**Kick-off: cryopump with a 10-inch O-ring flange**

Builders of sputtering and implanting tools want a clean high-vacuum pump for argon, nitrogen, hydrogen and water vapour. It bolts to the tool's gate valve and runs from the helium compressor that they already have. We plan 300 a year.

**Fixed interfaces**
- Inlet: ANSI 10-inch face, 406.4 mm across, twelve 25.4 mm holes on 362 mm. The pump carries the O-ring.
- Two KF25 ports, for roughing and purge.
- Helium: 22 bar supply, 7 bar return, half-inch self-sealing couplings. The helium side must hold 25 bar.
- Power: three-phase, 200 V.

**Targets**
- Pumping speed at least 2,000 l/s for nitrogen and 6,000 l/s for water vapour.
- Base pressure 1e-9 mbar.
- Cold and ready within 2 hours.
- At most 600 mm tall on its shipping cover, and inside a 480 mm circle about the inlet axis with the hoses off.
- At most 40 kg, for a two-person lift.
- Gas freed on warming must vent by itself, starting at no more than 20 kPa above atmosphere.
- Withstands purge gas at 60 °C.
- Operators can see at the pump, without a powered instrument, whether it is cold enough.
- 12,000 hours between overhauls of the moving parts, done with the vacuum side closed.

**Money and means**
- Works cost: EUR 6,000, bought parts included.
- We are a short-run vacuum equipment workshop. Dedicated tooling may cost EUR 15,000 in all, and we have two qualified vacuum welders, so joints should locate themselves.

**Design reasoning**

**How cold, and how wide**

Water freezes out at about 80 K, but nitrogen and argon need about 20 K, and hydrogen must be adsorbed at that temperature. One cold surface at 80 K would miss most of the gas list, so the pump needs two temperatures.

Speed sets the opening. Water vapour arrives at about 14.7 l/s per cm², so 6,000 l/s needs 408 cm². Nitrogen arrives at 11.8 l/s per cm², but must pass a baffle that lets through about a third. That makes 2,000 l/s need some 510 cm², or 255 mm across. I take a 272 mm bore for the cold shield, which gives 581 cm². The shell is 290 mm outside, leaving 5.5 mm between shield and warm wall.

**Where the cold head goes**

A two-stage cold head measures 480 mm from its cold tip to the top of its drive. Entering from the side, even with its tip against the far wall, it would reach 337 mm from the inlet axis. Only 240 mm is allowed. It therefore stands on the vessel's axis, with the motor lying across the top. The whole pump is 541 mm tall on its cover.

**Making cold from 22 and 7 bar**

Two displacers on one rod move 25 mm at 72 rpm in bores of 80 and 30 mm. The gross cooling is pressure difference times swept volume times speed:
- First stage: 1.5 MPa × 108 cm³ × 1.2/s = 194 W.
- Second stage: 1.5 MPa × 17.7 cm³ × 1.2/s = 32 W.

Losses take most of this. I estimate 20 W left at 80 K and 5 W at 20 K, still to be tested. A gate valve at 20 °C radiates up to 418 W/m² × 0.058 m² = 24 W into the inlet; the share that shield and louver absorb must be worked out against the 20 W before release.

The first cylinder tube is stainless, with a 1.2 mm wall. At 25 bar its hoop stress is 2.5 × 81.2 / 2.4 = 85 MPa, against a yield of about 205 MPa. Over its 122 mm free length it leaks about 7 W into the first stage; twice the wall would leak 7 W more, a third of the 20 W left. We need only 51 m of this tube a year, too little for a special drawn size at our cost aim, so it is bored and turned from standard 3-inch pipe. Tubes, copper stations and warm flange are furnace brazed, then honed so that the seals meet no ledge.

The regenerators are bronze screens in the first displacer and lead shot in the second. Both bodies are phenolic laminate, which conducts little heat along the stroke.

The displacer seals are PTFE rings that run dry. Behind the first, a 2 mm O-ring squeezed by an eighth could follow only 0.25 mm of wear, which I expect to be gone after about 10,000 hours. For 12,000 hours both seals need 1.2 times that depth, or 0.30 mm:
- Both are 1.5 mm thick, where 1.2 mm would serve for 10,000 hours.
- The first lies on a 3 mm O-ring squeezed by a tenth, which follows 0.30 mm. It presses about as hard as the thinner one would, and the seal spreads this over a width of 3.9 mm instead of 2.9 mm, so the added depth isn't lost to faster wear.
- The spring strip behind the second pair is rolled to 30 mm and fitted at 27 mm, so it still presses when they have worn by 0.30 mm.

**A drive with no shaft seal**

A motor in air would need a rotating helium seal at the shaft. I put it inside the pressure space, in a steel sleeve of 95 mm bore and 5 mm wall, so that every seal to the outside is static. Most are 2 mm O-rings in 1.5 mm steps, squeezed by a quarter.

A connecting rod would need a crosshead and push sideways on it. A scotch yoke needs no crosshead: its two rods run in bushes 96 mm apart, which take only about 210 × 12.5 / 96 = 27 N sideways. The crank pin carries a bearing in the yoke's slot, and its tip also turns the valve disc. Supply and return therefore stay in step with the stroke without a second drive. The disc is hard-anodised aluminium and runs against a lapped PEEK stator.

The peak drive load is 210 N at 12.5 mm, or 2.6 N·m. The bought synchronous motor gives 3 N·m.

The crankcase is aluminium 6061-T6, turned and milled from 127 mm round. Steel would hold the pressure too, but costs more machine time and weight.

**Catching gas without showing warm walls to the coldest metal**

The first station carries a copper shield and a louver of five cones. Each cone's rim just reaches the next one's land, so the colder array cannot be seen along the axis. The second station carries a top panel and four nested cones. Charcoal is bonded to the cones' sides away from the inlet, where water and nitrogen have mostly frozen out before they reach it.

These are eleven round copper shapes. Drawing dies at even EUR 3,000 each would cost EUR 33,000, over twice the tooling budget, so they are spun over simple mandrels. That asks for soft copper and rounded corners. The shield is 1.5 mm thick and the panels 0.8 mm. A 3 mm shield would add 2.7 kg of copper and about 200 kJ to remove at each cooldown. Indium foil fills the screwed thermal joints.

**A vessel that two welders can build**

The shell is stainless 304 sheet, 2 mm thick, rolled and seam welded. Elastic buckling starts near 2.6E(t/D)^2.5 / (L/D − 0.45√(t/D)) = 2.3 MPa, against 0.1 MPa from the atmosphere. An 8 mm pipe would save the rolling but add 11 kg, and break the 40 kg limit. Flange and base plate are turned from plate to 12 mm thick, with steps that locate the tubes. The stubs are turned, with roots that drop into their holes.

**Venting, and reading the temperature**

The relief valve is a sprung poppet on an O-ring. Its spring gives 4.2 to 4.7 N, depending on how far the O-ring holds the poppet off the metal. Over a sealing area of about 283 mm², that means it lifts at 15 to 17 kPa. A mesh thimble keeps charcoal grains off the seat.

For the temperature, a copper bulb on the second station holds hydrogen, joined by a capillary to a dial on the vessel. Hydrogen's vapour pressure is 0.9 bar absolute at 20 K and 0.1 bar at 15 K, so a dial that reads below atmosphere shows the cold directly. An electric sensor would need a powered readout.

**Bought parts**

Motor, bearings, bushes, rod seal, dial, screens, shot, KF fittings, helium couplings, power receptacle, screws and O-rings are bought.

**Order of assembly**

1. Weld the vessel; braze and hone the cylinder; screw it into the neck.
2. Feed the charged thermometer in through its port, bulb first, and screw the bulb to the second station. Then fit shield, array and louver through the inlet.
3. Build yoke, rods and displacers into the crankcase and lower them into the cylinder as one unit.
4. Add motor with crank, then valve, sleeve, motor cover and helium lines.
5. Fit relief valve, blanks and shipping cover.

For overhaul, the supply line and valve cover come off first. Six screws then free the crankcase, and it lifts out with the displacers. The cylinder stays sealed in the neck.

**Check against the brief**

- Inlet face and two KF25 ports: met; 406.4 mm across, twelve 25.4 mm holes on 362 mm.
- Couplings and 200 V three-phase supply: met, with half-inch couplings and a 3 × 200 V motor.
- Height: met, 541 mm against 600.
- Plan circle: met; the farthest point, a coupling's dust cap, is 218 mm from the axis against 240.
- Mass: met, about 35 kg against 40.
- Helium side at 25 bar: met by calculation for steady pressure, proof test to come. The four M6 motor-plate screws are the most loaded, at 15 kN / 4 / 20.1 mm² = 187 MPa; A4-80 stands 600 MPa. The crankcase foot is thinnest under the motor, at 7.5 mm, and sees roughly 100 MPa, where 6061-T6 yields at about 240 MPa. Fatigue at its tapped hole, from the 15 bar swing on every turn, is still to be calculated before release.
- Nitrogen speed: to be tested; estimate 2,300 l/s.
- Water speed: to be tested; the opening allows 8,500 l/s.
- Base pressure: to be tested. Electropolished stainless and welded joints serve it.
- Ready in 2 hours: to be tested; estimate 100 minutes.
- Venting: met by calculation, 15 to 17 kPa against 20, if the spring's tolerance stays within the 0.9 N that this leaves.
- Purge at 60 °C: met; epoxy and indium set the limit at 70 °C.
- Reading without power: met.
- Overhaul with the vacuum closed: met.
- 12,000 hours: to be tested; estimate 10,000 × 0.30 / 0.25 = 12,000 hours from the displacer seals, with nothing to spare. That is 2,600 km of dry sliding. A run in dry helium must show their wear rate and their drag, which may be higher. It must also cover the rod seal, valve faces and bushes.
- Works cost and tooling: not costed. Spun panels, rolled shell, standard pipe and aluminium housings serve them. A priced parts list and a tooling list must first be set against EUR 6,000 and EUR 15,000.

The motor's torque margin is thin. More friction in valve and seals than I assume would use it up, so drag must be measured early.

design.py (build123d, millimetres) builds the pieces and their assembly, and ends with product, the parts list, where each made piece names the folder of its shop programs. Its other words: bodies: what moves as one, the first standing still; joins: how the copies of a body hold; joints: a tree, each at 0 in the pose drawn; after: joints that move first; holds_by: the pair that keeps a setting, or hand, or load; stops: copies that meet at the end of a range; loops: pins that close a linkage; springs: their two ends; order: each copy with the way it comes from, and how far; show: about six seconds of the product at work; along: threaded on before the wire is fixed; yearly: how many are made in a year; spec: the ratings, loads, sizes and flows of such a product; harnesses: wires and cables with their ends, holds and runs, cut to length. Part 1 of 3:

FILE: design.py
"""In-line cryopump with a two-stage Gifford-McMahon cold head, standing on its shipping cover."""
from math import asin, cos, radians, sin, tan

from build123d import *


def polar(r, *angles):
    return [(r * cos(radians(a)), r * sin(radians(a))) for a in angles]


def bolt_circle(d, count, start=0):
    return polar(d / 2, *[start + 360 * k / count for k in range(count)])


def corners(x, y):
    return [(x, y), (-x, y), (-x, -y), (x, -y)]


# Screws and seals
PITCH = {3: 0.5, 4: 0.7, 5: 0.8, 6: 1, 8: 1.25}
TAP_DEPTH = {3: 5, 4: 10.2, 5: 14, 6: 17, 8: 8}
CLEAR = {4: 4.5, 5: 5.5, 6: 6.6, 8: 9}
SCREW_HEAD = {4: (7, 3), 5: (8.5, 4), 6: (10, 5)}  # ISO 4762: head, key
COUNTERBORE = {4: 7.5, 5: 9.5}
FINE, RELIEF = 1.5, 3  # pitch and relief groove of the turned threads
CORD, SEAT_DEPTH, SEAT_WIDTH = 2, 1.5, 2.7  # static O-rings, squeezed by a quarter
SLIP, SPIGOT, EDGE, ROLLED_PLAY = 0.1, 3, 0.4, 0.6  # play and length of a centring spigot, edge break, play round rolled sheet
FOIL, SPRING_WASHER, FLAT_WASHER, LOCK_RING, SCREW_VENT = 0.2, 1, 0.8, 1.2, 1.2

# Inlet: ANSI 10-inch face, with its shipping cover
INLET_D, INLET_T, INLET_PCD, INLET_HOLE = 406.4, 12, 362, 25.4
INLET_HOLES, JACK_HOLES = bolt_circle(INLET_PCD, 12, 15), bolt_circle(INLET_PCD, 4)
INLET_RING, INLET_CORD, INLET_GROOVE_W, INLET_GROOVE_H = 304.2, 5.3, 4.9, 4  # AS568-381
DOVETAIL = [(INLET_GROOVE_W, 0), (8, INLET_GROOVE_H - 0.5), (8, INLET_GROOVE_H)]  # (width, depth); it keeps the ring in
INLET_GROOVE = [(INLET_RING + INLET_CORD + side * width, z) for side in (1, -1) for width, z in DOVETAIL[::side]]
SHIP_D, SHIP_T = 390, 5
SHIP_BOLTS, BOLT_HEAD, SHIP_WASHER = bolt_circle(INLET_PCD, 3, 45), 5.3, 1.5
FACE_Z = BOLT_HEAD + SHIP_WASHER + SHIP_T

# Vessel
SHELL_D, WALL, VESSEL_H, WELD_STEP = 290, 2, 270, 4
BASE_T, BASE_RIM = 12, 5
SHELL_H = VESSEL_H - WELD_STEP - BASE_RIM
BASE_Z = FACE_Z + VESSEL_H
NECK_D, NECK_RISE, NECK_COLLAR = 98, 100, 5
NECK_BORE = NECK_D - 2 * WALL
HEAD_D, HEAD_T, HEAD_PCD = 127, 11, 114
NECK_H = NECK_RISE - HEAD_T - NECK_COLLAR + BASE_T - WELD_STEP
NECK_Z = BASE_Z + NECK_RISE
FOOT_SCREWS, UNDER_SCREW = polar(HEAD_PCD / 2, 75, 105, 180, 255, 285), polar(HEAD_PCD / 2, 0)
NECK_SCREWS, NECK_SINK, TIP_ROOM = bolt_circle(HEAD_PCD, 4, 45), 5.5, 2
BOSSES, BOSS_D, BOSS_H = bolt_circle(260, 4, 45), 14, 10
PORT_R = 125
KF_PORTS, SMALL_PORTS = polar(PORT_R, 270, 90), polar(PORT_R, 0, 180)
KF_D, KF_RIM, KF_RECESS, KF_DEPTH, KF_TUBE, KF_WEB, KF_SLOPE = 40, 3, 26.2, 2.5, 28, 3.9, tan(radians(15))  # KF25
KF_H, KF_BORE, KF_HOLE, KF_BOLT, KF_HINGE = 19.5, 22, 25, 33, -31
KF_Z = BASE_Z + KF_H + KF_WEB / 2
PORT_D, PORT_T, PORT_TUBE, PORT_BORE, PORT_HOLE, PORT_H = 42, 7, 20, 15.5, 18, 20
PORT_Z = BASE_Z + PORT_H
MATE_D, MATE_T, MATE_PCD = 37, 6.5, 29.5
RELIEF_SCREWS, GAUGE_SCREWS = bolt_circle(MATE_PCD, 6, 30), bolt_circle(MATE_PCD, 2)
SIDE_Z, SIDE_H, FOUR_SCREWS = FACE_Z + 124, 11, bolt_circle(33, 4, 45)

# Stepped cylinder and displacers
BORE_1, TUBE_1, STAGE_1, BORE_2, TUBE_2, STAGE_2 = 80, 82.4, 178, 30, 32, 140
THROW, END_GAP, RUN_GAP, SWEEP_GAP = 12.5, 1, 0.4, 1.2
FOOT_Z = NECK_Z + HEAD_T
COLD_1 = FOOT_Z - STAGE_1
COLD_2 = COLD_1 - STAGE_2
STATION_1_D, STATION_1_T, STATION_1_H, STATION_1_LIP = 90, 20, 42, 5
STATION_2_D, STATION_2_T, STATION_2_H, STATION_2_BARE = 58, 14, 47, 39
WARM_SOCKET, MOUTH_1, MOUTH_2, MOUTH_DEPTH = 4, 82, 33, 3.3
TUBE_1_L, TUBE_2_L = NECK_Z + WARM_SOCKET - COLD_1, STAGE_2 - STATION_2_BARE - STATION_1_LIP
SHIELD_SCREWS, SHIELD_TAP, ARRAY_SCREWS = bolt_circle(74, 6, 30), 14.5, bolt_circle(47, 4, 45)
DISPLACER_Z = FOOT_Z - SPIGOT - END_GAP - THROW
DISPLACER_1_L = STAGE_1 - SPIGOT - 2 * (THROW + END_GAP)
CAP_T, CAP_THREAD, CAP_THREAD_END, CAP_L, CAP_SOCKET, CAP_PIN, CAP_PIN_D, PLENUM = 12, 66, 24, 32, 14, 6, 5, 2
CAP_VENTS, GAS_D, GAS_CROSS, OVERRUN = bolt_circle(40, 4, 45), 6, 5.5, 3.5
SCREEN_D, SCREEN_END, SUMP_D, SUMP_H, OUTLET_D, OUTLETS = 64, 112, 50, 8, 4, range(30, 360, 60)
LINK_D, LINK_BORE, LINK_SOCKET, LINK_GAP, LINK_PIN, LINK_EYE, PIN_D = 18, 11, 20, 2, 10, 6.2, 6
DISPLACER_2_L = STAGE_2 - LINK_GAP
LINK_Z = DISPLACER_Z - DISPLACER_1_L - LINK_GAP / 2
DISPLACER_2_Z = LINK_Z - LINK_GAP / 2
SHOT_D, SHOT_SUMP, SHOT_SUMP_H, SHOT_OUTLET, SHOT_END, PLUG_HEAD, PLUG_L = 24, 18, 5, 3, DISPLACER_2_L - 14, 30, 45
RETAINER_T, RETAINER_HOLE, RETAINER_HOLES, PAD_T = 1, 4, bolt_circle(12, 6), 2
SHOT_TOP, SHOT_BOTTOM = PLUG_L + RETAINER_T + PAD_T, SHOT_END - RETAINER_T - PAD_T
SEAL_SLOT, SEAL_T, EXPANDER_T, EXPANDER_ARC = 4, 1.5, 0.3, 340
SEAL_RING, SEAL_CORD, SEAL_FOLLOW = 71, 3, 0.3  # the O-ring's squeeze is the wear that it can follow
SEAL_W, SEAL_SLIT, NIB_ANGLE, NIB_CUTTER = SEAL_SLOT - SLIP, 0.5, 8.5, 1.5
NIB_PATH = (BORE_2 - NIB_CUTTER) / 2 - SEAL_T
EXPANDER_W = 2 * SEAL_W
COLD_SLOT = EXPANDER_W + SLIP

# Cold panels
SHIELD_BORE, SHIELD_T, SHIELD_CORNER = 272, 1.5, 15
SHIELD_Z = COLD_1 - STATION_1_T - FOIL - SHIELD_T
SHIELD_HOLE = STATION_2_D + 2
SHIELD_LINE = [(SHIELD_HOLE / 2, 0), (SHIELD_BORE / 2, 0), (SHIELD_BORE / 2, SHIELD_Z - FACE_Z - 6)]
PANEL_T, PANEL_CORNER = 0.8, 3
CROSS_Z, CROSS_L, CROSS_W, CROSS_T = FACE_Z + 9, 268, 12, 3
LOUVER_R, LOUVER_PITCH, LOUVER_LAND, LOUVER_H = 9, 21, 7, 22
LUG_R, LUG_W, LUG_T = 128, 14, 8
LOUVER_SCREWS = bolt_circle(2 * LUG_R, 4)
ARRAY_Z = COLD_2 - STATION_2_T - FOIL
COLLAR_R, COLLAR_H, COLLAR_HOLE, CONE_PITCH, CONE_SLOPE, CONE_RIMS = 36, 32, 62, 20, radians(25), (68, 77, 86, 95)
COLLAR_TOP = COLLAR_R + COLLAR_H * tan(asin((PANEL_T + SLIP) / CONE_PITCH))  # the collars nest with a solder gap; a jig sets the pitch
TOP_PANEL_LINE = [(0, 0), (40, 0), (64, 24 * tan(CONE_SLOPE))]
CHARCOAL_T = 2

# Hydrogen thermometer
ADAPTER_D, ADAPTER_H, ADAPTER_FLATS = 19, 20, 28
GAUGE_THREAD, GAUGE_PITCH, GAUGE_CORE, GAUGE_TAP = 9.73, 0.907, 8.8, 10  # R1/8
DIAL_Z, DIAL_D, BEZEL_D, DIAL_BACK, DIAL_FACE, DIAL_FRONT = PORT_Z + 65.5, 63, 70, -11, 13, 19.5
CAPILLARY_D, CAPILLARY_WALL, CAPILLARY_BEND, CAPILLARY_SOCKET = 1.6, 0.4, 8, 4
FILL_AT, FILL_L, PINCH_L = (0, 3), 24, 3  # hydrogen goes in here
BULB_X, BULB_D, BULB_BORE, BULB_L, BULB_FOOT, BULB_TAP, BULB_SINK, BULB_VENT = -24, 10, 7, 28, 8, 7.5, STATION_2_T - 4, 2
PASS_W, PASS_H = 5, 6  # the capillary lies in this groove of the first station, and the shield goes on over it
PASS_Z = COLD_1 - STATION_1_T + PASS_H / 2
CAPILLARY_LINE = [(-PORT_R, PORT_Z - SPIGOT + CAPILLARY_SOCKET), (-PORT_R, PASS_Z), (BULB_X, PASS_Z),
                  (BULB_X, COLD_2 + BULB_FOOT + BULB_L - CAPILLARY_SOCKET)]

# Relief valve
ELBOW_D, ELBOW_WALL, ELBOW_BEND, ELBOW_RISE, ELBOW_REACH, ELBOW_SOCKET = 15, 1.5, 30, 40.5, 38, 4
ELBOW_LINE = [(0, -SPIGOT), (0, ELBOW_RISE), (ELBOW_REACH + ELBOW_SOCKET, ELBOW_RISE)]
RELIEF_X, RELIEF_Z, RELIEF_D, RELIEF_L = PORT_R + ELBOW_REACH, PORT_Z + ELBOW_RISE, 44, 29
RELIEF_VENTS, RELIEF_VENT_D, RELIEF_TAPS = bolt_circle(21, 4, 62), 9.5, bolt_circle(38, 4, 17)
RELIEF_THREAD, RELIEF_SEAT_L, RELIEF_ROOM, RELIEF_FLOOR, NOSE_D, NOSE_H = 38, 10, 32, 25, 15.5, 3.2
NOSE_LIP, NOSE_GROOVE, POPPET_RING = 17.5, 2.2, 15  # the lip keeps the stretched O-ring on while the valve blows
POPPET_D, POPPET_T, CUP_D, CUP_H, CUP_CONE, STEM_D, LIFT = 24, 5, 18, 3.5, 1.5, 5, 4
RELIEF_SPRING = dict(wire=0.7, outer=9, active_coils=3.5, free_length=14, fitted_length=RELIEF_FLOOR - RELIEF_SEAT_L - POPPET_T)  # lifts at 15 kPa
STANDPIPE_L, STANDPIPE_WALL, FILTER_L, FILTER_T, FILTER_LAP = 25, 1, 40, 0.5, 8

# Crankcase, about the middle of its foot
FOOT_T, CASE_H, CASE_W, CASE_BACK, CASE_FRONT, CASE_BEVEL = 14.5, 116, 104, -45, 41, 8
WAIST_W, WAIST_H, LEDGE, AXIS_H = 100, 45, 7.5, 62
AXIS_Z = FOOT_Z + AXIS_H
CAVITY_D, CAVITY_FLOOR, SHOULDER_D, BEARING_X, GAS_X = 82, -7.5, 51, -10, -33
VALVE_BORE, VALVE_STEP, VALVE_MOUTH = 56, -29.5, 57  # stepped, so that the front O-ring clears the gas port
BEARING_BORE, BEARING_D, BEARING_W = 35, 55, 10  # 6907
K5, PUSH_FIT = 0.005, 0.02  # oversize of a shaft in its bearing, play of a seat that locates
ROD_D, BUSH_D, BUSH_L, UPPER_BUSH = 10, 12, 10, AXIS_H + CAVITY_D / 2
GLAND_D, GLAND_TOP, GLAND_CLIP, CLIP_GROOVE, CLIP_SLOT = 18, 6.8, -1.2, 19, 1.1  # DIN 472 groove
DOME_D, DOME_H, DOME_RIM = 76, 32, 10
DOME_THREAD, DOME_SPIGOT, DOME_MOUTH, DOME_SOCKET, DOME_ROOM, DOME_ROOM_H, HOOK_D = 36, 12, 4.5, 16, 14, 28, 5
DOME_VENT, DOME_VENT_D = [(12, 0)], 3

# Scotch yoke and rotary valve
YOKE_T, YOKE_H, YOKE_CORNER, STUD, STUD_L, STUD_NECK, STUD_TAP = 12, 54, 4, 6, 10, 4.7, 11.5
PILOT_D, PILOT_L, PILOT_SEAT = 7, 3, 4  # ground pilots line the rods up
STUD_START = PILOT_L + 2 * PITCH[STUD]
GUIDE_BORE, GUIDE_T = 52, 1.3
YOKE_OUTLINE = [(31, -12), (31, 12), (7, YOKE_H / 2), (-7, YOKE_H / 2), (-31, 12), (-31, -12), (-7, -YOKE_H / 2), (7, -YOKE_H / 2)]
ROLLER_BORE, ROLLER_D, ROLLER_W = 8, 22, 7  # 608
SLOT_W, SLOT_RUN = ROLLER_D + 0.06, 2 * THROW + 2
GUIDE_ROD_L, ROD_HEX, ROD_HEX_L = 37, 7, 4
TENON_D, TENON_AT, TENON_LEAD = 9, AXIS_Z - YOKE_H / 2 - DISPLACER_Z, 2
DRIVE_ROD_L, ROD_PIN = TENON_AT + CAP_SOCKET - 1, TENON_AT + CAP_PIN
CRANK_X, CRANK_D, CRANK_L, SHAFT_D, KEY, KEY_L, KEY_AT, KEY_TOP, KEYWAY = 7, 40, 28, 12, 4, 16, 18, 7.5, 7.8  # DIN 6885
KEY_PLACE = Location((-KEY_TOP, 0, KEY_AT), (0, 90, 0))
PIN_SHANK, PIN_SEAT, PIN_COLLAR, PIN_JOURNAL, PIN_REACH = ROLLER_BORE + 0.03, 14, 11, ROLLER_BORE + K5, 21
PIN_CLIP, PIN_GROOVE, PIN_SLOT = CRANK_X + ROLLER_W / 2, 7.6, 0.9  # DIN 471
DISC_X, DISC_D, DISC_L, DISC_HOLE, DISC_HOLE_H, GROOVE_H, TRACK_R = -8, 40, 15, 8.2, 7, 3.5, 10
DISC_SLOT = (-BEARING_BORE / 2, 0), (1 - THROW, 0)
INLET_ARC, EXHAUST_ARC = (155, 225), (-25, 45)  # each is open for 140 degrees, from 60 ahead of a dead centre: the rush of gas is over before mid-stroke
STATOR_X = DISC_X - DISC_L
STATOR_PORT, STATOR_BODY, STATOR_L, TAIL_D, POCKET_D, POCKET_AT = STATOR_X - GAS_X, 19, 28.5, 28, 14, 21
# Supply gas on the tail outweighs force and moment of the film on the face; gas shut in the cylinder lifts the stator by its step at about 33 bar
STATOR_FACE, STATOR_NOSE, STATOR_STEP, STATOR_PLAY, STATOR_GLAND, STATOR_UNDER = 30, 1, STATOR_PORT + GAS_D / 2, 0.2, 1.7, 4
STATOR_RINGS = [(BEARING_D, STATOR_PORT - 6), (VALVE_BORE, STATOR_PORT + 6), (TAIL_D, 25)]
STOP_PIN, STOP_PIN_AT, STOP_PIN_HOLE, STOP_PIN_SEAT, STATOR_VENT, STATOR_VENT_D = 3, polar(21, 0), 3.2, 6, polar(21, 180), 2

# Valve cover and supply tube
COVER_W, COVER_CORNER, COVER_T, COVER_TOP_T, COVER_RIB_T, COVER_RIB, COVER_SLOPE = 72, 9, 8, 13, 18, (-22, 17), 6
COVER_SCREWS = corners(27.5, 27.5)
COVER_SPIGOT, COVER_ROOM, FEED_AT = 2.6, 13, 9.5
FEED_X = CASE_BACK - FEED_AT
VALVE_SPRING = dict(wire=1.6, outer=13, active_coils=3, free_length=19, fitted_length=STATOR_X - POCKET_AT - CASE_BACK + COVER_ROOM)
TUBE_D, TUBE_WALL, TUBE_Y = 12, 2, -61
BLOCK_W, BLOCK_L, BLOCK_T, BLOCK_BEVEL, POST, BLOCK_SOCKET, BLOCK_RING = 18, 37, 12, 5, 15, 2, 7
BLOCK_SCREWS, BLOCK_SINK = polar(12.5, 90, 270), 5
BLOCK_AXIS = -TUBE_Y - COVER_W / 2
CLAMP_W, CLAMP_L, CLAMP_H, CLAMP_GAP, CLAMP_SINK, CLAMP_SCREWS = 10, 32, 17, 0.5, 4, polar(11, 90, 270)

# Motor
PLATE_W, PLATE_H, PLATE_T = 106, 2 * (CASE_H - AXIS_H), 15
PLATE_SCREWS, TIE_SCREWS = corners(42, 46.5), corners(32, 46.5) + corners(43, 36.5)
SLEEVE_X, SLEEVE_D, SLEEVE_BORE, SLEEVE_L = CASE_FRONT + PLATE_T, 105, 95, 72
MOTOR_POCKET, MOTOR_SEAT = 90, 9
MOTOR_X, MOTOR_L, MOTOR_PILOT, MOTOR_SCREWS, MOTOR_SINK = CASE_FRONT + MOTOR_SEAT, 65, 30, bolt_circle(46, 4, 45), 6
PLATE_VENTS, PLATE_VENT_D = bolt_circle(70, 4), 8
END_D, END_T, END_CONE, END_FLAT = 123, 17, 8, TUBE_Y + TUBE_D / 2
END_X = SLEEVE_X + SLEEVE_L + END_T
END_RECESS, END_FLOOR, EARTH_AT, EARTH_LUG = 86, 14, (-25, 0), 0.8
RETURN_Y, RETURN_HOLE, RETURN_BORE = 32, 12, TUBE_D - 2 * TUBE_WALL
RETURN_SCREWS = [(RETURN_Y + x, y) for x, y in FOUR_SCREWS]
SOCKET_AT, SOCKET_THREAD, SAFETY_AT, SAFETY_THREAD = 33, 12, -31, 10
END_PORTS = [(RETURN_HOLE, (RETURN_Y, 0)), (SOCKET_THREAD, (0, SOCKET_AT)), (SAFETY_THREAD, (0, SAFETY_AT))]
COUPLING_X, COUPLING_SOCKET, ADAPTER_L = END_X + 13, 8, 13
TUBE_X = FEED_X + POST / 2 - BLOCK_SOCKET
TUBE_L = COUPLING_X + COUPLING_SOCKET - TUBE_X

CENTRE = [(0, 0)]
PUMP, FLIP = Rot(0, 0, 90), Rot(180, 0, 0)  # the pump's own x, along the motor, is the product's y


# Features

def disc(d, z0, z1, at=CENTRE, mode=Mode.ADD):
    with Locations(*[(x, y, (z0 + z1) / 2) for x, y in at]):
        Cylinder(d / 2, abs(z1 - z0), mode=mode)


def bore(d, z0, z1, at=CENTRE):
    disc(d, z0, z1, at, Mode.SUBTRACT)


def tapped(size, mouth, end, at=CENTRE):
    """A blind thread, drilled two pitches deeper."""
    bore(size, mouth, end, at)
    bore(size - PITCH[size], mouth, end + (2 if end > mouth else -2) * PITCH[size], at)


def ring_seat(d, face, way=-1, at=CENTRE):
    """The step for an O-ring round a spigot of diameter d."""
    bore(d + 2 * SEAT_WIDTH, face, face + way * SEAT_DEPTH, at)


def revolved(*outline, mode=Mode.ADD):
    """An outline of (diameter, z) turned about z."""
    with BuildSketch(Plane.XZ) as half:
        Polygon(*[(d / 2, z) for d, z in outline], align=None)
    revolve(half.sketch, Axis.Z, mode=mode)


def groove(root, d, z0, z1):
    revolved((root, z0), (d + 1, z0), (d + 1, z1), (root, z1), mode=Mode.SUBTRACT)


def lead_in(d, mouth, z, angle=20):
    """The cone that leads a seal down from z into a bore of diameter d."""
    with Locations((0, 0, z)):
        Cone(d / 2, mouth / 2, (mouth - d) / 2 / tan(radians(angle)), align=(Align.CENTER, Align.CENTER, Align.MAX), mode=Mode.SUBTRACT)


def rim(d, *heights):
    return [e for e in edges().filter_by(GeomType.CIRCLE)
            if abs(2 * e.radius - d) < 0.001 and any((e.arc_center - Vector(0, 0, z)).length < 0.001 for z in heights)]


def hexagon(flats, z0, z1, mode=Mode.ADD):
    with BuildSketch(Plane.XY.offset(z0)) as flat:
        RegularPolygon(flats / 2, 6, major_radius=False)
    extrude(flat.sketch, z1 - z0, mode=mode)


def cross_hole(d, z, r0, r1, angles=(0,)):
    with Locations(*[Plane((0, 0, z), z_dir=(x, y, 0)) for x, y in polar(1, *angles)]):
        bore(d, r0, r1)


def up(x, y, z):
    """A place on the pump."""
    return PUMP * Pos(x, y, z)


def down(x, y, z):
    return up(x, y, z) * FLIP


def across(way=1):
    """Lays z along x, with y up."""
    return Plane((0, 0, 0), x_dir=(0, way, 0), z_dir=(way, 0, 0)).location


def along_x(x, y=0, z=AXIS_Z, way=1):
    return up(x, y, z) * across(way)


def along_y(x, y, z):
    return up(x, y, z) * Rot(90, 0, 0)


def tube(d, inside, length):
    with BuildPart() as part:
        disc(d, 0, length)
        bore(inside, 0, length)
    return part.part


def bent_tube(line, radius, d, wall):
    with BuildPart() as part:
        with BuildLine(Plane.XZ) as path:
            FilletPolyline(*line, radius=radius)
        with BuildSketch(Plane((line[0][0], 0, line[0][1]))):
            Circle(d / 2)
            Circle(d / 2 - wall, mode=Mode.SUBTRACT)
        sweep(path=path.wire())
    return part.part


def spun(line, corner=PANEL_CORNER, thickness=PANEL_T):
    """Sheet laid over a mandrel of (radius, z)."""
    with BuildPart() as part:
        with BuildSketch(Plane.XZ):
            with BuildLine():
                FilletPolyline(*line, radius=corner)
                offset(amount=thickness, side=Side.RIGHT)
            make_face()
        revolve(axis=Axis.Z)
    return part.part


# Vessel

def make_inlet_flange():
    with BuildPart() as flange:
        disc(INLET_D, 0, INLET_T)
        chamfer(rim(INLET_D, 0, INLET_T), EDGE)
        bore(SHELL_D - 2 * WALL, 0, INLET_T)
        bore(SHELL_D + ROLLED_PLAY, WELD_STEP, INLET_T)
        revolved(*INLET_GROOVE, mode=Mode.SUBTRACT)
        bore(INLET_HOLE, 0, INLET_T, INLET_HOLES)
        bore(8, 0, INLET_T, JACK_HOLES)
    return flange.part


def make_shell():
    with BuildPart() as shell:
        add(tube(SHELL_D, SHELL_D - 2 * WALL, SHELL_H))
        cross_hole(PORT_HOLE, SIDE_Z - FACE_Z - WELD_STEP, 0, SHELL_D)
    return shell.part


def make_base_plate():
    with BuildPart() as plate:
        disc(SHELL_D, -BASE_RIM, 0)
        chamfer(rim(SHELL_D, 0), 3)
        disc(SHELL_D - 2 * WALL - ROLLED_PLAY, -BASE_T, -BASE_RIM)
        bore(NECK_BORE, -BASE_T, 0)
        bore(NECK_D + ROLLED_PLAY, WELD_STEP - BASE_T, 0)
        bore(KF_HOLE, -BASE_T, 0, KF_PORTS)
        bore(PORT_HOLE, -BASE_T, 0, SMALL_PORTS)
    return plate.part


def make_neck():
    return tube(NECK_D, NECK_BORE, NECK_H)


def make_neck_flange():
    with BuildPart() as flange:
        disc(HEAD_D, -HEAD_T, 0)
        chamfer(rim(HEAD_D, -HEAD_T, 0), EDGE)
        disc(NECK_D, -HEAD_T - NECK_COLLAR, -HEAD_T)
        bore(NECK_BORE, -HEAD_T - NECK_COLLAR, 0)
        ring_seat(NECK_BORE, 0)
        bore(5, -HEAD_T, 0, NECK_SCREWS)
        bore(CLEAR[5], -HEAD_T, 0, UNDER_SCREW)
        bore(CLEAR[5], -TIP_ROOM, 0, FOOT_SCREWS)
    return flange.part


def make_boss():
    with BuildPart() as boss:
        disc(BOSS_D, 0, BOSS_H)
        chamfer(rim(BOSS_D, BOSS_H), EDGE)
        tapped(8, BOSS_H, BOSS_H - TAP_DEPTH[8])
    return boss.part


def make_kf_stub():
    back = KF_H - KF_RIM
    with BuildPart() as stub:
        revolved((0, 0), (KF_TUBE, 0), (KF_TUBE, back - KF_SLOPE * (KF_D - KF_TUBE) / 2), (KF_D, back), (KF_D, KF_H), (0, KF_H))
        disc(KF_HOLE - SLIP, -BASE_T, 0)
        bore(KF_BORE, -BASE_T, KF_H)
        bore(KF_RECESS, KF_H - KF_DEPTH, KF_H)
    return stub.part


def port_stub(height, root, screws):
    with BuildPart() as stub:
        disc(PORT_D, height - PORT_T, height)
        chamfer(rim(PORT_D, height - PORT_T, height), EDGE)
        disc(PORT_TUBE, 0, height)
        disc(PORT_HOLE - SLIP, -root, 0)
        bore(PORT_BORE, -root, height)
        ring_seat(ELBOW_D, height)
        bore(4, height - PORT_T, height, screws)
    return stub.part


def make_relief_stub():
    return port_stub(PORT_H, BASE_T, RELIEF_SCREWS)


def make_gauge_stub():
    return port_stub(PORT_H, BASE_T, GAUGE_SCREWS)


def make_side_stub():
    return port_stub(SIDE_H, WALL + 0.5, FOUR_SCREWS)


def make_side_blank():
    with BuildPart() as blank:
        disc(PORT_D, 0, PORT_T)
        chamfer(rim(PORT_D, 0, PORT_T), EDGE)
        disc(ELBOW_D, -SPIGOT, 0)
        bore(CLEAR[4], 0, PORT_T, FOUR_SCREWS)
    return blank.part


def make_shipping_cover():
    with BuildPart() as cover:
        disc(SHIP_D, 0, SHIP_T)
        bore(CLEAR[8], 0, SHIP_T, SHIP_BOLTS)
    return cover.part


# Stepped cylinder

def make_warm_flange():
    with BuildPart() as flange:
        disc(HEAD_D, 0, HEAD_T)
        chamfer(rim(HEAD_D, 0, HEAD_T), EDGE)
        disc(NECK_BORE - SLIP, -SPIGOT, 0)
        bore(BORE_1, 0, HEAD_T)  # honed in one with the tube
        bore(TUBE_1 + SLIP, -SPIGOT, WARM_SOCKET)
        bore(MOUTH_1 + SLIP, HEAD_T - MOUTH_DEPTH, HEAD_T)
        lead_in(BORE_1, MOUTH_1 + SLIP, HEAD_T - MOUTH_DEPTH)
        ring_seat(MOUTH_1, HEAD_T)
        bore(5, 0, HEAD_T, FOOT_SCREWS)
        bore(CLEAR[5], 0, HEAD_T, NECK_SCREWS + UNDER_SCREW)
        bore(COUNTERBORE[5], HEAD_T - NECK_SINK, HEAD_T, NECK_SCREWS)
    return flange.part


def make_first_tube():
    return tube(TUBE_1, BORE_1, TUBE_1_L)


def make_first_station():
    with BuildPart() as station:
        disc(STATION_1_D, -STATION_1_T, STATION_1_H)
        bore(TUBE_1 + SLIP, 0, STATION_1_H)
        bore(BORE_2, -STATION_1_T, 0)  # honed in one with the tube
        lead_in(BORE_2, MOUTH_2, 0)
        bore(TUBE_2 + SLIP, -STATION_1_T, -STATION_1_LIP)
        tapped(4, -STATION_1_T, SHIELD_TAP - STATION_1_T, SHIELD_SCREWS)
        with BuildSketch(Plane.XY.offset(-STATION_1_T)):
            SlotCenterPoint((-STATION_1_D / 2, 0), (BULB_X, 0), PASS_W)
        extrude(amount=PASS_H, mode=Mode.SUBTRACT)
    return station.part


def make_second_tube():
    return tube(TUBE_2, BORE_2, TUBE_2_L)


def make_second_station():
    with BuildPart() as station:
        disc(STATION_2_D, -STATION_2_T, 0)
        disc(TUBE_2 + 4, 0, STATION_2_H)
        bore(BORE_2 + 2 * SLIP, 0, STATION_2_H)  # the gas washes bare copper
        bore(TUBE_2 + SLIP, STATION_2_BARE, STATION_2_H)
        bore(4, -STATION_2_T, 0, ARRAY_SCREWS)
        bore(CLEAR[4], -STATION_2_T, 0, [(BULB_X, 0)])
        bore(COUNTERBORE[4], -STATION_2_T, BULB_SINK - STATION_2_T, [(BULB_X, 0)])
        cross_hole(BULB_VENT, BULB_SINK / 2 - STATION_2_T, -BULB_X, STATION_2_D, (180,))  # vents the screw head under the array
    return station.part


# Cold panels

def make_shield():
    with BuildPart() as shield:
        add(spun(SHIELD_LINE, SHIELD_CORNER, SHIELD_T))
        bore(CLEAR[4], -SHIELD_T, 0, SHIELD_SCREWS)
    return shield.part


def make_lug():
    with BuildPart() as lug:
        with BuildSketch():
            with Locations((-LUG_W / 2, 0)):
                Rectangle(2 * LUG_W, LUG_W, align=(Align.MIN, Align.CENTER))
            with Locations((-LUG_R, 0)):
                Circle((SHIELD_BORE - SLIP) / 2, mode=Mode.INTERSECT)
        extrude(amount=LUG_T)
        bore(4, 0, LUG_T)
    return lug.part


def make_louver_cross():
    with BuildPart() as cross:
        with BuildSketch() as flat:
            Rectangle(CROSS_L, CROSS_W)
            Rectangle(CROSS_W, CROSS_L)
            fillet(flat.vertices(), 3)
        extrude(amount=CROSS_T)
        bore(CLEAR[5], 0, CROSS_T, LOUVER_SCREWS)  # wide, for lugs on a spun wall
    return cross.part


def louver_line(k):
    foot = LOUVER_R + k * LOUVER_PITCH
    return [(foot - LOUVER_LAND if k else 0, 0), (foot, 0), (foot + LOUVER_PITCH - LOUVER_LAND, LOUVER_H)]  # the rim just covers the next land's edge


def make_louver_ring(k):
    return spun(louver_line(k))


def make_top_panel():
    with BuildPart() as panel:
        add(spun(TOP_PANEL_LINE))
        bore(CLEAR[4], -PANEL_T, 0, ARRAY_SCREWS)
    return panel.part


def skirt(r):
    return r, COLLAR_H + (r - COLLAR_TOP) * tan(CONE_SLOPE)


def cone_line(k):
    return [(COLLAR_HOLE / 2 if k else 0, 0), (COLLAR_R, 0), skirt(COLLAR_TOP), skirt(CONE_RIMS[k])]


def make_cone(k):
    with BuildPart() as cone:
        add(spun(cone_line(k)))
        if k == 0:
            bore(CLEAR[4], -PANEL_T, 0, ARRAY_SCREWS)
    return cone.part


def make_charcoal(k):
    (r0, z0), (r1, z1) = skirt(COLLAR_TOP + 4), skirt(CONE_RIMS[k] - 5)
    with BuildPart() as bed:
        revolved((2 * r0, z0), (2 * r1, z1), (2 * r1, z1 + CHARCOAL_T), (2 * r0, z0 + CHARCOAL_T))
    return bed.part


def make_gasket(d, screws, inside=0):
    with BuildPart() as gasket:
        disc(d, 0, FOIL)
        if inside:
            bore(inside, 0, FOIL)
        bore(CLEAR[4], 0, FOIL, screws)
    return gasket.part


# Thermometer

def make_gauge_adapter():
    with BuildPart() as adapter:
        with BuildSketch():
            Circle(MATE_D / 2)
            Rectangle(MATE_D, ADAPTER_FLATS, mode=Mode.INTERSECT)
        extrude(amount=MATE_T)
        disc(ADAPTER_D, 0, ADAPTER_H)
        chamfer(rim(ADAPTER_D, ADAPTER_H), 2.5)
        disc(ELBOW_D, -SPIGOT, 0)
        bore(GAUGE_THREAD, ADAPTER_H - GAUGE_TAP, ADAPTER_H)
        bore(GAUGE_CORE, ADAPTER_H - GAUGE_TAP - 2, ADAPTER_H)
        bore(CAPILLARY_D + SLIP, -SPIGOT, ADAPTER_H, CENTRE + [FILL_AT])
        bore(CLEAR[4], 0, MATE_T, GAUGE_SCREWS)
    return adapter.part


def make_capillary():
    return bent_tube(CAPILLARY_LINE, CAPILLARY_BEND, CAPILLARY_D, CAPILLARY_WALL)


def make_fill_tube():
    with BuildPart() as fill:
        add(tube(CAPILLARY_D, CAPILLARY_D - 2 * CAPILLARY_WALL, FILL_L - PINCH_L))
        with BuildSketch(Plane.XY.offset(FILL_L - PINCH_L)):
            SlotOverall(1.9, 0.9)  # pinched shut after charging
        extrude(amount=PINCH_L)
    return fill.part


def make_bulb():
    with BuildPart() as bulb:
        disc(BULB_D, 0, BULB_L)
        bore(BULB_BORE, 0, BULB_L - CAPILLARY_SOCKET)
        bore(CAPILLARY_D + SLIP, 0, BULB_L)
    return bulb.part


def make_bulb_foot():
    with BuildPart() as foot:
        disc(BULB_D, FOIL, BULB_FOOT)
        disc(BULB_BORE - SLIP, BULB_FOOT, BULB_FOOT + 4)
        tapped(4, FOIL, BULB_TAP)
    return foot.part


def make_gauge_case():
    neck = PORT_Z + ADAPTER_H + 3 - DIAL_Z
    with BuildPart() as case:
        disc(DIAL_D, DIAL_BACK, DIAL_FACE)
        disc(BEZEL_D, DIAL_FRONT - 8, DIAL_FRONT)
        fillet(rim(DIAL_D, DIAL_BACK) + rim(BEZEL_D, DIAL_FRONT), 3)
        bore(DIAL_D - 3, DIAL_FACE, DIAL_FRONT - 1)
        bore(DIAL_D - 6, DIAL_FACE, DIAL_FRONT)
        with Locations((0, neck + 7, 0)):
            Box(14, 14, 14)
        with Locations(Rot(-90, 0, 0)):
            disc(GAUGE_THREAD, neck - 11, neck)
            bore(3, neck - 11, neck)
            disc(10, DIAL_D / 2 - 1, DIAL_D / 2 + 0.8)  # blow-out plug
            disc(6, DIAL_D / 2, DIAL_D / 2 + 2.5)
    return case.part


def make_gauge_dial():
    with BuildPart() as dial:
        disc(DIAL_D - 3, DIAL_FACE, DIAL_FACE + 0.6)
        with BuildSketch(Plane.XY.offset(DIAL_FACE)):
            with PolarLocations(25, 28, -45, 270, endpoint=True):
                Rectangle(4, 0.6)
        extrude(amount=1, mode=Mode.SUBTRACT)
    return dial.part


def make_gauge_pointer():
    with BuildPart() as pointer:
        with BuildSketch(Plane.XY.offset(DIAL_FACE + 0.8)):
            Circle(3)
            Polygon((-8, -1.5), (23, -0.3), (23, 0.3), (-8, 1.5), align=None)
        extrude(amount=0.5)
    return pointer.part


def make_gauge_window():
    with BuildPart() as window:
        disc(DIAL_D - 3, DIAL_FRONT - 3, DIAL_FRONT - 1)
    return window.part


# Relief valve

def make_relief_flange():
    with BuildPart() as flange:
        disc(MATE_D, 0, MATE_T)
        chamfer(rim(MATE_D, 0, MATE_T), EDGE)
        bore(ELBOW_D + 2 * SLIP, 0, MATE_T)
        bore(CLEAR[4], 0, MATE_T, RELIEF_SCREWS)
    return flange.part


def make_elbow():
    return bent_tube(ELBOW_LINE, ELBOW_BEND, ELBOW_D, ELBOW_WALL)


def make_relief_seat():
    with BuildPart() as seat:
        disc(RELIEF_THREAD, 0, RELIEF_SEAT_L)
        chamfer(rim(RELIEF_THREAD, 0, RELIEF_SEAT_L), 1)
        disc(NOSE_LIP, 0, RELIEF_SEAT_L + NOSE_H)
        chamfer(rim(NOSE_LIP, RELIEF_SEAT_L + NOSE_H), EDGE)
        groove(NOSE_D, NOSE_LIP, RELIEF_SEAT_L, RELIEF_SEAT_L + NOSE_GROOVE)
        bore(ELBOW_D - 2 * ELBOW_WALL, 0, RELIEF_SEAT_L + NOSE_H)
        bore(ELBOW_D + 2 * SLIP, 0, ELBOW_SOCKET)
    return seat.part


def make_relief_cap():
    with BuildPart() as cap:
        disc(RELIEF_D, 0, RELIEF_L)
        chamfer(rim(RELIEF_D, 0, RELIEF_L), EDGE)
        bore(RELIEF_THREAD, 0, RELIEF_SEAT_L)
        bore(RELIEF_THREAD + 0.5, RELIEF_SEAT_L - RELIEF, RELIEF_SEAT_L)
        bore(RELIEF_ROOM, 0, RELIEF_FLOOR)
        bore(STEM_D + 2 * SLIP, 0, RELIEF_L)
        bore(RELIEF_VENT_D, RELIEF_FLOOR, RELIEF_L, RELIEF_VENTS)
        tapped(3, RELIEF_L, RELIEF_L - TAP_DEPTH[3], RELIEF_TAPS)
    return cap.part


def make_poppet():
    with BuildPart() as poppet:
        disc(POPPET_D, 0, POPPET_T)
        disc(7, 0, RELIEF_FLOOR - RELIEF_SEAT_L - LIFT)
        disc(STEM_D, 0, RELIEF_L - RELIEF_SEAT_L)
        chamfer(rim(STEM_D, RELIEF_L - RELIEF_SEAT_L), EDGE)
        bore(CUP_D, 0, CUP_H)
        chamfer(rim(CUP_D, 0), CUP_CONE)  # closes over the nose on to the O-ring
    return poppet.part


def make_standpipe():
    return tube(PORT_HOLE, PORT_HOLE - 2 * STANDPIPE_WALL, STANDPIPE_L)


def make_relief_filter():
    with BuildPart() as thimble:
        disc(PORT_HOLE + 2 * FILTER_T, 0, FILTER_L)
        bore(PORT_HOLE, 0, FILTER_L - FILTER_T)
        with Locations((0, 0, (FILTER_L + FILTER_LAP) / 2)), PolarLocations(PORT_HOLE / 2, 16):
            Box(4 * FILTER_T, 0.5, FILTER_L - FILTER_LAP - 4, mode=Mode.SUBTRACT)
    return thimble.part


def make_spring(sizes):
    return tube(sizes["outer"], sizes["outer"] - 2 * sizes["wire"], sizes["fitted_length"])


# Displacers: z runs down from the warm end

def make_first_displacer():
    d, outlet = BORE_1 - RUN_GAP, SCREEN_END + SUMP_H / 2
    with BuildPart() as body:
        disc(d, CAP_T, SCREEN_END - 2)
        disc(BORE_1 - SWEEP_GAP, CAP_T, DISPLACER_1_L)  # the gas sweeps the heat station through this gap
        chamfer(rim(BORE_1 - SWEEP_GAP, DISPLACER_1_L), 1)
        groove(BORE_1 - 2 * (SEAL_T + SEAL_CORD - SEAL_FOLLOW), d, CAP_T, CAP_T + SEAL_SLOT)  # the O-ring is squeezed by a tenth, for little drag
        bore(CAP_THREAD, CAP_T, CAP_THREAD_END)
        bore(CAP_THREAD + 0.5, CAP_THREAD_END, CAP_THREAD_END + RELIEF)
        bore(SCREEN_D, CAP_T, SCREEN_END)
        bore(SUMP_D, CAP_T, SCREEN_END + SUMP_H)
        bore(LINK_BORE, CAP_T, DISPLACER_1_L)
        bore(LINK_D, DISPLACER_1_L - LINK_SOCKET, DISPLACER_1_L)
        cross_hole(OUTLET_D, outlet, SUMP_D / 2 - 1, d, OUTLETS)
        cross_hole(PIN_D, DISPLACER_1_L - LINK_PIN, -d, d)
    return body.part


def make_displacer_cap():
    with BuildPart() as cap:
        disc(BORE_1 - 1, 0, CAP_T)
        disc(CAP_THREAD, CAP_T, CAP_THREAD_END)
        disc(SCREEN_D - RUN_GAP, CAP_T, CAP_L)
        chamfer(rim(CAP_THREAD, CAP_THREAD_END), 1)
        groove(SCREEN_D - RUN_GAP, CAP_THREAD, CAP_T, CAP_T + RELIEF)
        bore(SCREEN_D - 8, CAP_L - PLENUM, CAP_L)
        bore(TENON_D + SLIP, 0, CAP_SOCKET)
        bore(GAS_D, 0, CAP_L, CAP_VENTS)
        cross_hole(CAP_PIN_D, CAP_PIN, -BORE_1, BORE_1)  # above the seal, where a punch reaches the pin
    return cap.part


def make_link():
    end = LINK_SOCKET + LINK_GAP / 2 - SLIP
    with BuildPart() as link:
        disc(LINK_D - 2 * SLIP, -end, end)
        chamfer(rim(LINK_D - 2 * SLIP, -end, end), EDGE)
        bore(LINK_BORE, -end, end)
        cross_hole(LINK_EYE, LINK_PIN + LINK_GAP / 2, -LINK_D, LINK_D)
        cross_hole(LINK_EYE, -LINK_PIN - LINK_GAP / 2, -LINK_D, LINK_D, (90,))
    return link.part


def make_second_displacer():
    with BuildPart() as body:
        disc(BORE_2 - RUN_GAP, PLUG_HEAD + COLD_SLOT, SHOT_END - 2)
        disc(BORE_2 - SWEEP_GAP, PLUG_L, DISPLACER_2_L)  # the gas sweeps the heat station through this gap
        chamfer(rim(BORE_2 - SWEEP_GAP, DISPLACER_2_L), 1)
        bore(SHOT_D, PLUG_HEAD, SHOT_END)
        bore(SHOT_SUMP, PLUG_HEAD, SHOT_END + SHOT_SUMP_H)
        cross_hole(SHOT_OUTLET, SHOT_END + SHOT_SUMP_H / 2, SHOT_SUMP / 2 - 1, BORE_2, OUTLETS)
    return body.part


def make_shot_retainer():
    with BuildPart() as plate:
        disc(SHOT_D - 2 * SLIP, 0, RETAINER_T)
        bore(RETAINER_HOLE, 0, RETAINER_T, CENTRE + RETAINER_HOLES)
    return plate.part


def make_displacer_plug():
    with BuildPart() as plug:
        disc(BORE_2 - RUN_GAP, 0, PLUG_HEAD)
        chamfer(rim(BORE_2 - RUN_GAP, 0), 1)
        disc(BORE_2 - 2 * (SEAL_T + EXPANDER_T) - SLIP, 0, PLUG_HEAD + COLD_SLOT)
        disc(SHOT_D - SLIP, 0, PLUG_L)
        bore(LINK_D, 0, LINK_SOCKET)
        bore(LINK_BORE, 0, PLUG_L)
        bore(SHOT_SUMP, PLUG_L - PLENUM, PLUG_L)
        cross_hole(PIN_D, LINK_PIN, -BORE_2, BORE_2, (90,))
    return plug.part


def make_first_seal():
    return tube(BORE_1, BORE_1 - 2 * SEAL_T, SEAL_W)


def make_second_seal():
    with BuildPart() as ring:
        add(tube(BORE_2, BORE_2 - 2 * (SEAL_T + EXPANDER_T), SEAL_W))
        # The expander's seat leaves a nib, which stands in its gap and keeps the two slits opposite
        with BuildSketch():
            SlotArc(Edge.make_circle(NIB_PATH, Plane.XY, NIB_ANGLE, 360 - NIB_ANGLE), NIB_CUTTER)
        extrude(amount=SEAL_W, mode=Mode.SUBTRACT)
        # Slit, so that it stays on the wall as it shrinks in the cold; its twin covers the slit's end, the expander its back
        Box(SEAL_SLIT, BORE_2, 3 * SEAL_W, align=(Align.CENTER, Align.MIN, Align.CENTER), mode=Mode.SUBTRACT)
    return ring.part


def make_expander():
    with BuildPart() as strip:
        with BuildSketch(Plane.XZ):
            with Locations((BORE_2 / 2 - SEAL_T, 0)):
                Rectangle(EXPANDER_T, EXPANDER_W, align=(Align.MAX, Align.CENTER))
        revolve(axis=Axis.Z, revolution_arc=EXPANDER_ARC)
    return strip.part


def make_regenerator(d, length, pores):
    with BuildPart() as pack:
        disc(d, 0, length)
        bore(GAS_D, 0, length, pores)
    return pack.part


# Drive

def crankcase_turning():
    with BuildPart() as case:
        disc(HEAD_D, 0, CASE_H)
        chamfer(rim(HEAD_D, 0, CASE_H), EDGE)
        disc(MOUTH_1, -SPIGOT, 0)
        disc(DOME_THREAD, CASE_H, CASE_H + DOME_SPIGOT)
        chamfer(rim(DOME_THREAD, CASE_H + DOME_SPIGOT), 1)
        bore(GLAND_D, -SPIGOT, GLAND_TOP)
        bore(CLIP_GROOVE, GLAND_CLIP, GLAND_CLIP + CLIP_SLOT)
        bore(BUSH_D, 0, CASE_H)  # one reamed bore takes both bushes
        bore(DOME_ROOM, CASE_H, CASE_H + DOME_SPIGOT)
    return case.part


def make_crankcase():
    back, front = Pos(0, 0, AXIS_H) * across(-1), Pos(0, 0, AXIS_H) * across()
    with BuildPart() as case:
        add(crankcase_turning())
        with BuildSketch(Plane.YZ):
            Polygon((WAIST_W / 2, FOOT_T), (HEAD_D, FOOT_T), (HEAD_D, CASE_H), (CASE_W / 2 - CASE_BEVEL, CASE_H),
                    (CASE_W / 2, CASE_H - CASE_BEVEL), (CASE_W / 2, WAIST_H), (WAIST_W / 2, WAIST_H), align=None)
            mirror(about=Plane.YZ)
        extrude(amount=HEAD_D, both=True, mode=Mode.SUBTRACT)
        with Locations((CASE_FRONT, 0, LEDGE), Location((CASE_BACK, 0, FOOT_T), (0, 0, 180))):
            Box(HEAD_D, HEAD_D, CASE_H, align=(Align.MIN, Align.CENTER, Align.MIN), mode=Mode.SUBTRACT)
        bore(CLEAR[5], 0, FOOT_T, FOOT_SCREWS)
        bore(5, 0, LEDGE, UNDER_SCREW)
        bore(GAS_D, -SPIGOT, AXIS_H, [(GAS_X, 0)])
        bore(DOME_VENT_D, AXIS_H, CASE_H + DOME_SPIGOT, DOME_VENT)
        with Locations(front):
            bore(CAVITY_D, CAVITY_FLOOR, CASE_FRONT)
            ring_seat(CAVITY_D, CASE_FRONT)
            tapped(6, CASE_FRONT, CASE_FRONT - TAP_DEPTH[6], PLATE_SCREWS)
        with Locations(back):
            bore(SHOULDER_D, 0, -CASE_BACK)
            bore(BEARING_D + PUSH_FIT, -BEARING_X, -CASE_BACK)
            bore(VALVE_BORE, -VALVE_STEP, -CASE_BACK)
            ring_seat(VALVE_MOUTH, -CASE_BACK)
            lead_in(BEARING_D + PUSH_FIT, VALVE_BORE, -VALVE_STEP, 30)
            lead_in(VALVE_BORE, VALVE_MOUTH, -CASE_BACK - SEAT_DEPTH, 30)
            tapped(5, -CASE_BACK, -CASE_BACK - TAP_DEPTH[5], COVER_SCREWS)
    return case.part


def make_dome():
    with BuildPart() as dome:
        revolved((0, 0), (DOME_D, 0), (DOME_D, DOME_RIM), (44, 20), (19, DOME_H), (0, DOME_H))
        fillet(rim(19, DOME_H), 15)
        ring_seat(DOME_THREAD, 0, 1)
        bore(DOME_THREAD, 0, DOME_SOCKET)
        bore(DOME_THREAD + 0.5, 0, DOME_MOUTH)
        bore(DOME_THREAD + 0.5, DOME_SPIGOT, DOME_SPIGOT + RELIEF)
        bore(DOME_ROOM, 0, DOME_ROOM_H)
        cross_hole(HOOK_D, DOME_RIM / 2, DOME_D / 2 - 5, DOME_D, (90,))  # for a pin spanner
    return dome.part


def make_yoke_guide():
    """Keeps the yoke from turning on its rods."""
    return tube(CAVITY_D - 4 * SLIP, GUIDE_BORE, GUIDE_T)


def make_yoke():
    with BuildPart() as yoke:
        with BuildSketch() as flat:
            Polygon(*YOKE_OUTLINE, align=None)
            fillet(flat.vertices(), YOKE_CORNER)
            SlotCenterToCenter(SLOT_RUN, SLOT_W, mode=Mode.SUBTRACT)
        extrude(amount=YOKE_T / 2, both=True)
        with Locations(Rot(90, 0, 0), Rot(-90, 0, 0)):
            tapped(STUD, YOKE_H / 2, YOKE_H / 2 - STUD_TAP)
            bore(PILOT_D, YOKE_H / 2 - PILOT_SEAT, YOKE_H / 2)
    return yoke.part


def rod(length):
    disc(ROD_D, 0, length)
    disc(PILOT_D - PUSH_FIT, -PILOT_L, 0)
    disc(STUD_NECK, -STUD_START, 0)
    disc(STUD, -STUD_L, -STUD_START)
    chamfer(rim(ROD_D, 0), EDGE)
    chamfer(rim(STUD, -STUD_L), 0.7)


def make_drive_rod():
    with BuildPart() as part:
        rod(TENON_AT - TENON_LEAD)
        # The seal goes on heel first, over the tenon and up its cone
        revolved((0, TENON_AT - TENON_LEAD), (ROD_D, TENON_AT - TENON_LEAD), (TENON_D, TENON_AT), (TENON_D, DRIVE_ROD_L), (0, DRIVE_ROD_L))
        chamfer(rim(TENON_D, DRIVE_ROD_L), EDGE)
        cross_hole(CAP_PIN_D, ROD_PIN, -ROD_D, ROD_D)  # also takes the tommy bar that tightens the rod
    return part.part


def make_guide_rod():
    with BuildPart() as part:
        rod(GUIDE_ROD_L)
        chamfer(rim(ROD_D, GUIDE_ROD_L), EDGE)
        hexagon(ROD_HEX, GUIDE_ROD_L, GUIDE_ROD_L + ROD_HEX_L)  # stays above the bush
    return part.part

def make_crank():
    with BuildPart() as crank:
        disc(CRANK_D, 0, CRANK_L)
        chamfer(rim(CRANK_D, 0, CRANK_L), 1)
        bore(SHAFT_D, 0, CRANK_L)
        Box(KEYWAY, KEY, CRANK_L, align=(Align.MAX, Align.CENTER, Align.MIN), mode=Mode.SUBTRACT)
        bore(ROLLER_BORE, 0, CRANK_L, [(THROW, 0)])
        cross_hole(5, KEY_AT, 0, CRANK_D, (180,))
    return crank.part


def make_crank_pin():
    with BuildPart() as pin:
        disc(PIN_SHANK, -PIN_SEAT, 0)
        disc(PIN_COLLAR, 0, PIN_CLIP - ROLLER_W)
        disc(PIN_JOURNAL, 0, PIN_REACH)
        chamfer(rim(PIN_SHANK, -PIN_SEAT) + rim(PIN_JOURNAL, PIN_REACH), EDGE)
        groove(PIN_GROOVE, ROLLER_BORE, PIN_CLIP, PIN_CLIP + PIN_SLOT)
    return pin.part


def make_valve_disc():
    with BuildPart() as valve:
        disc(BEARING_BORE + K5, 0, DISC_L)
        chamfer(rim(BEARING_BORE + K5, 0), EDGE)
        disc(DISC_D, DISC_X - BEARING_X + BEARING_W, DISC_L)
        with BuildSketch():
            SlotCenterPoint(*DISC_SLOT, DISC_HOLE)  # radial, so that motor and valve need not be in line
        extrude(amount=DISC_HOLE_H, mode=Mode.SUBTRACT)
        with BuildSketch(Plane.XY.offset(DISC_L)):
            SlotArc(Edge.make_circle(TRACK_R, Plane.XY, *INLET_ARC), GAS_D)
            feed = sum(INLET_ARC) / 2
            with Locations(*polar(TRACK_R / 2 - 0.5, feed)):
                SlotCenterToCenter(TRACK_R - 1, GAS_D, rotation=feed)
        extrude(amount=-GROOVE_H, mode=Mode.SUBTRACT)
        with BuildSketch():
            SlotArc(Edge.make_circle(TRACK_R, Plane.XY, *EXHAUST_ARC), GAS_D)
        extrude(amount=DISC_L, mode=Mode.SUBTRACT)
    return valve.part


def make_valve_stator():
    with BuildPart() as stator:
        disc(STATOR_FACE, 0, STATOR_BODY)
        disc(BEARING_D - STATOR_PLAY, STATOR_NOSE, STATOR_BODY)
        disc(VALVE_BORE - STATOR_PLAY, STATOR_STEP, STATOR_BODY)
        disc(TAIL_D - STATOR_PLAY, 0, STATOR_L)
        for d, z in STATOR_RINGS:
            groove(d - 2 * STATOR_GLAND, d, z - SEAT_WIDTH / 2, z + SEAT_WIDTH / 2)
        bore(GAS_D, 0, STATOR_L)
        bore(POCKET_D, POCKET_AT, STATOR_L)
        bore(GAS_D, 0, STATOR_PORT + OVERRUN, [(0, -TRACK_R)])
        cross_hole(GAS_CROSS, STATOR_PORT, TRACK_R, VALVE_BORE, (270,))
        bore(STOP_PIN_HOLE, 0, STATOR_BODY, STOP_PIN_AT)
        bore(STATOR_VENT_D, 0, STATOR_BODY, STATOR_VENT)  # vents the back; too small for the stop pin
    return stator.part


def make_valve_cover():
    low, high, half = *COVER_RIB, COVER_W / 2
    with BuildPart() as cover:
        with BuildSketch(Plane.YZ):
            Polygon((-half, 0), (half, 0), (half, COVER_TOP_T), (high, COVER_TOP_T), (high, COVER_RIB_T), (low + COVER_SLOPE, COVER_RIB_T),
                    (low, COVER_RIB_T - COVER_SLOPE), (low, COVER_T), (-half, COVER_T), align=None)
        extrude(amount=half, both=True)
        fillet(cover.edges().filter_by(Axis.Z).filter_by(lambda e: abs(e.center().Y) > half - 1), COVER_CORNER)
        disc(VALVE_BORE - SLIP, -COVER_SPIGOT, 0)
        bore(TAIL_D, -COVER_SPIGOT, COVER_ROOM)
        chamfer(rim(TAIL_D, -COVER_SPIGOT), 1)
        bore(STOP_PIN, -COVER_SPIGOT, STOP_PIN_SEAT - COVER_SPIGOT, STOP_PIN_AT)
        bore(CLEAR[5], 0, COVER_RIB_T, COVER_SCREWS)
        bore(COUNTERBORE[5], COVER_T, COVER_RIB_T, COVER_SCREWS[:2])
        with Locations(Location((0, 0, FEED_AT), (0, 90, 0))):
            bore(GAS_D, 0, half)
            tapped(5, half, half - TAP_DEPTH[5], BLOCK_SCREWS)
    return cover.part
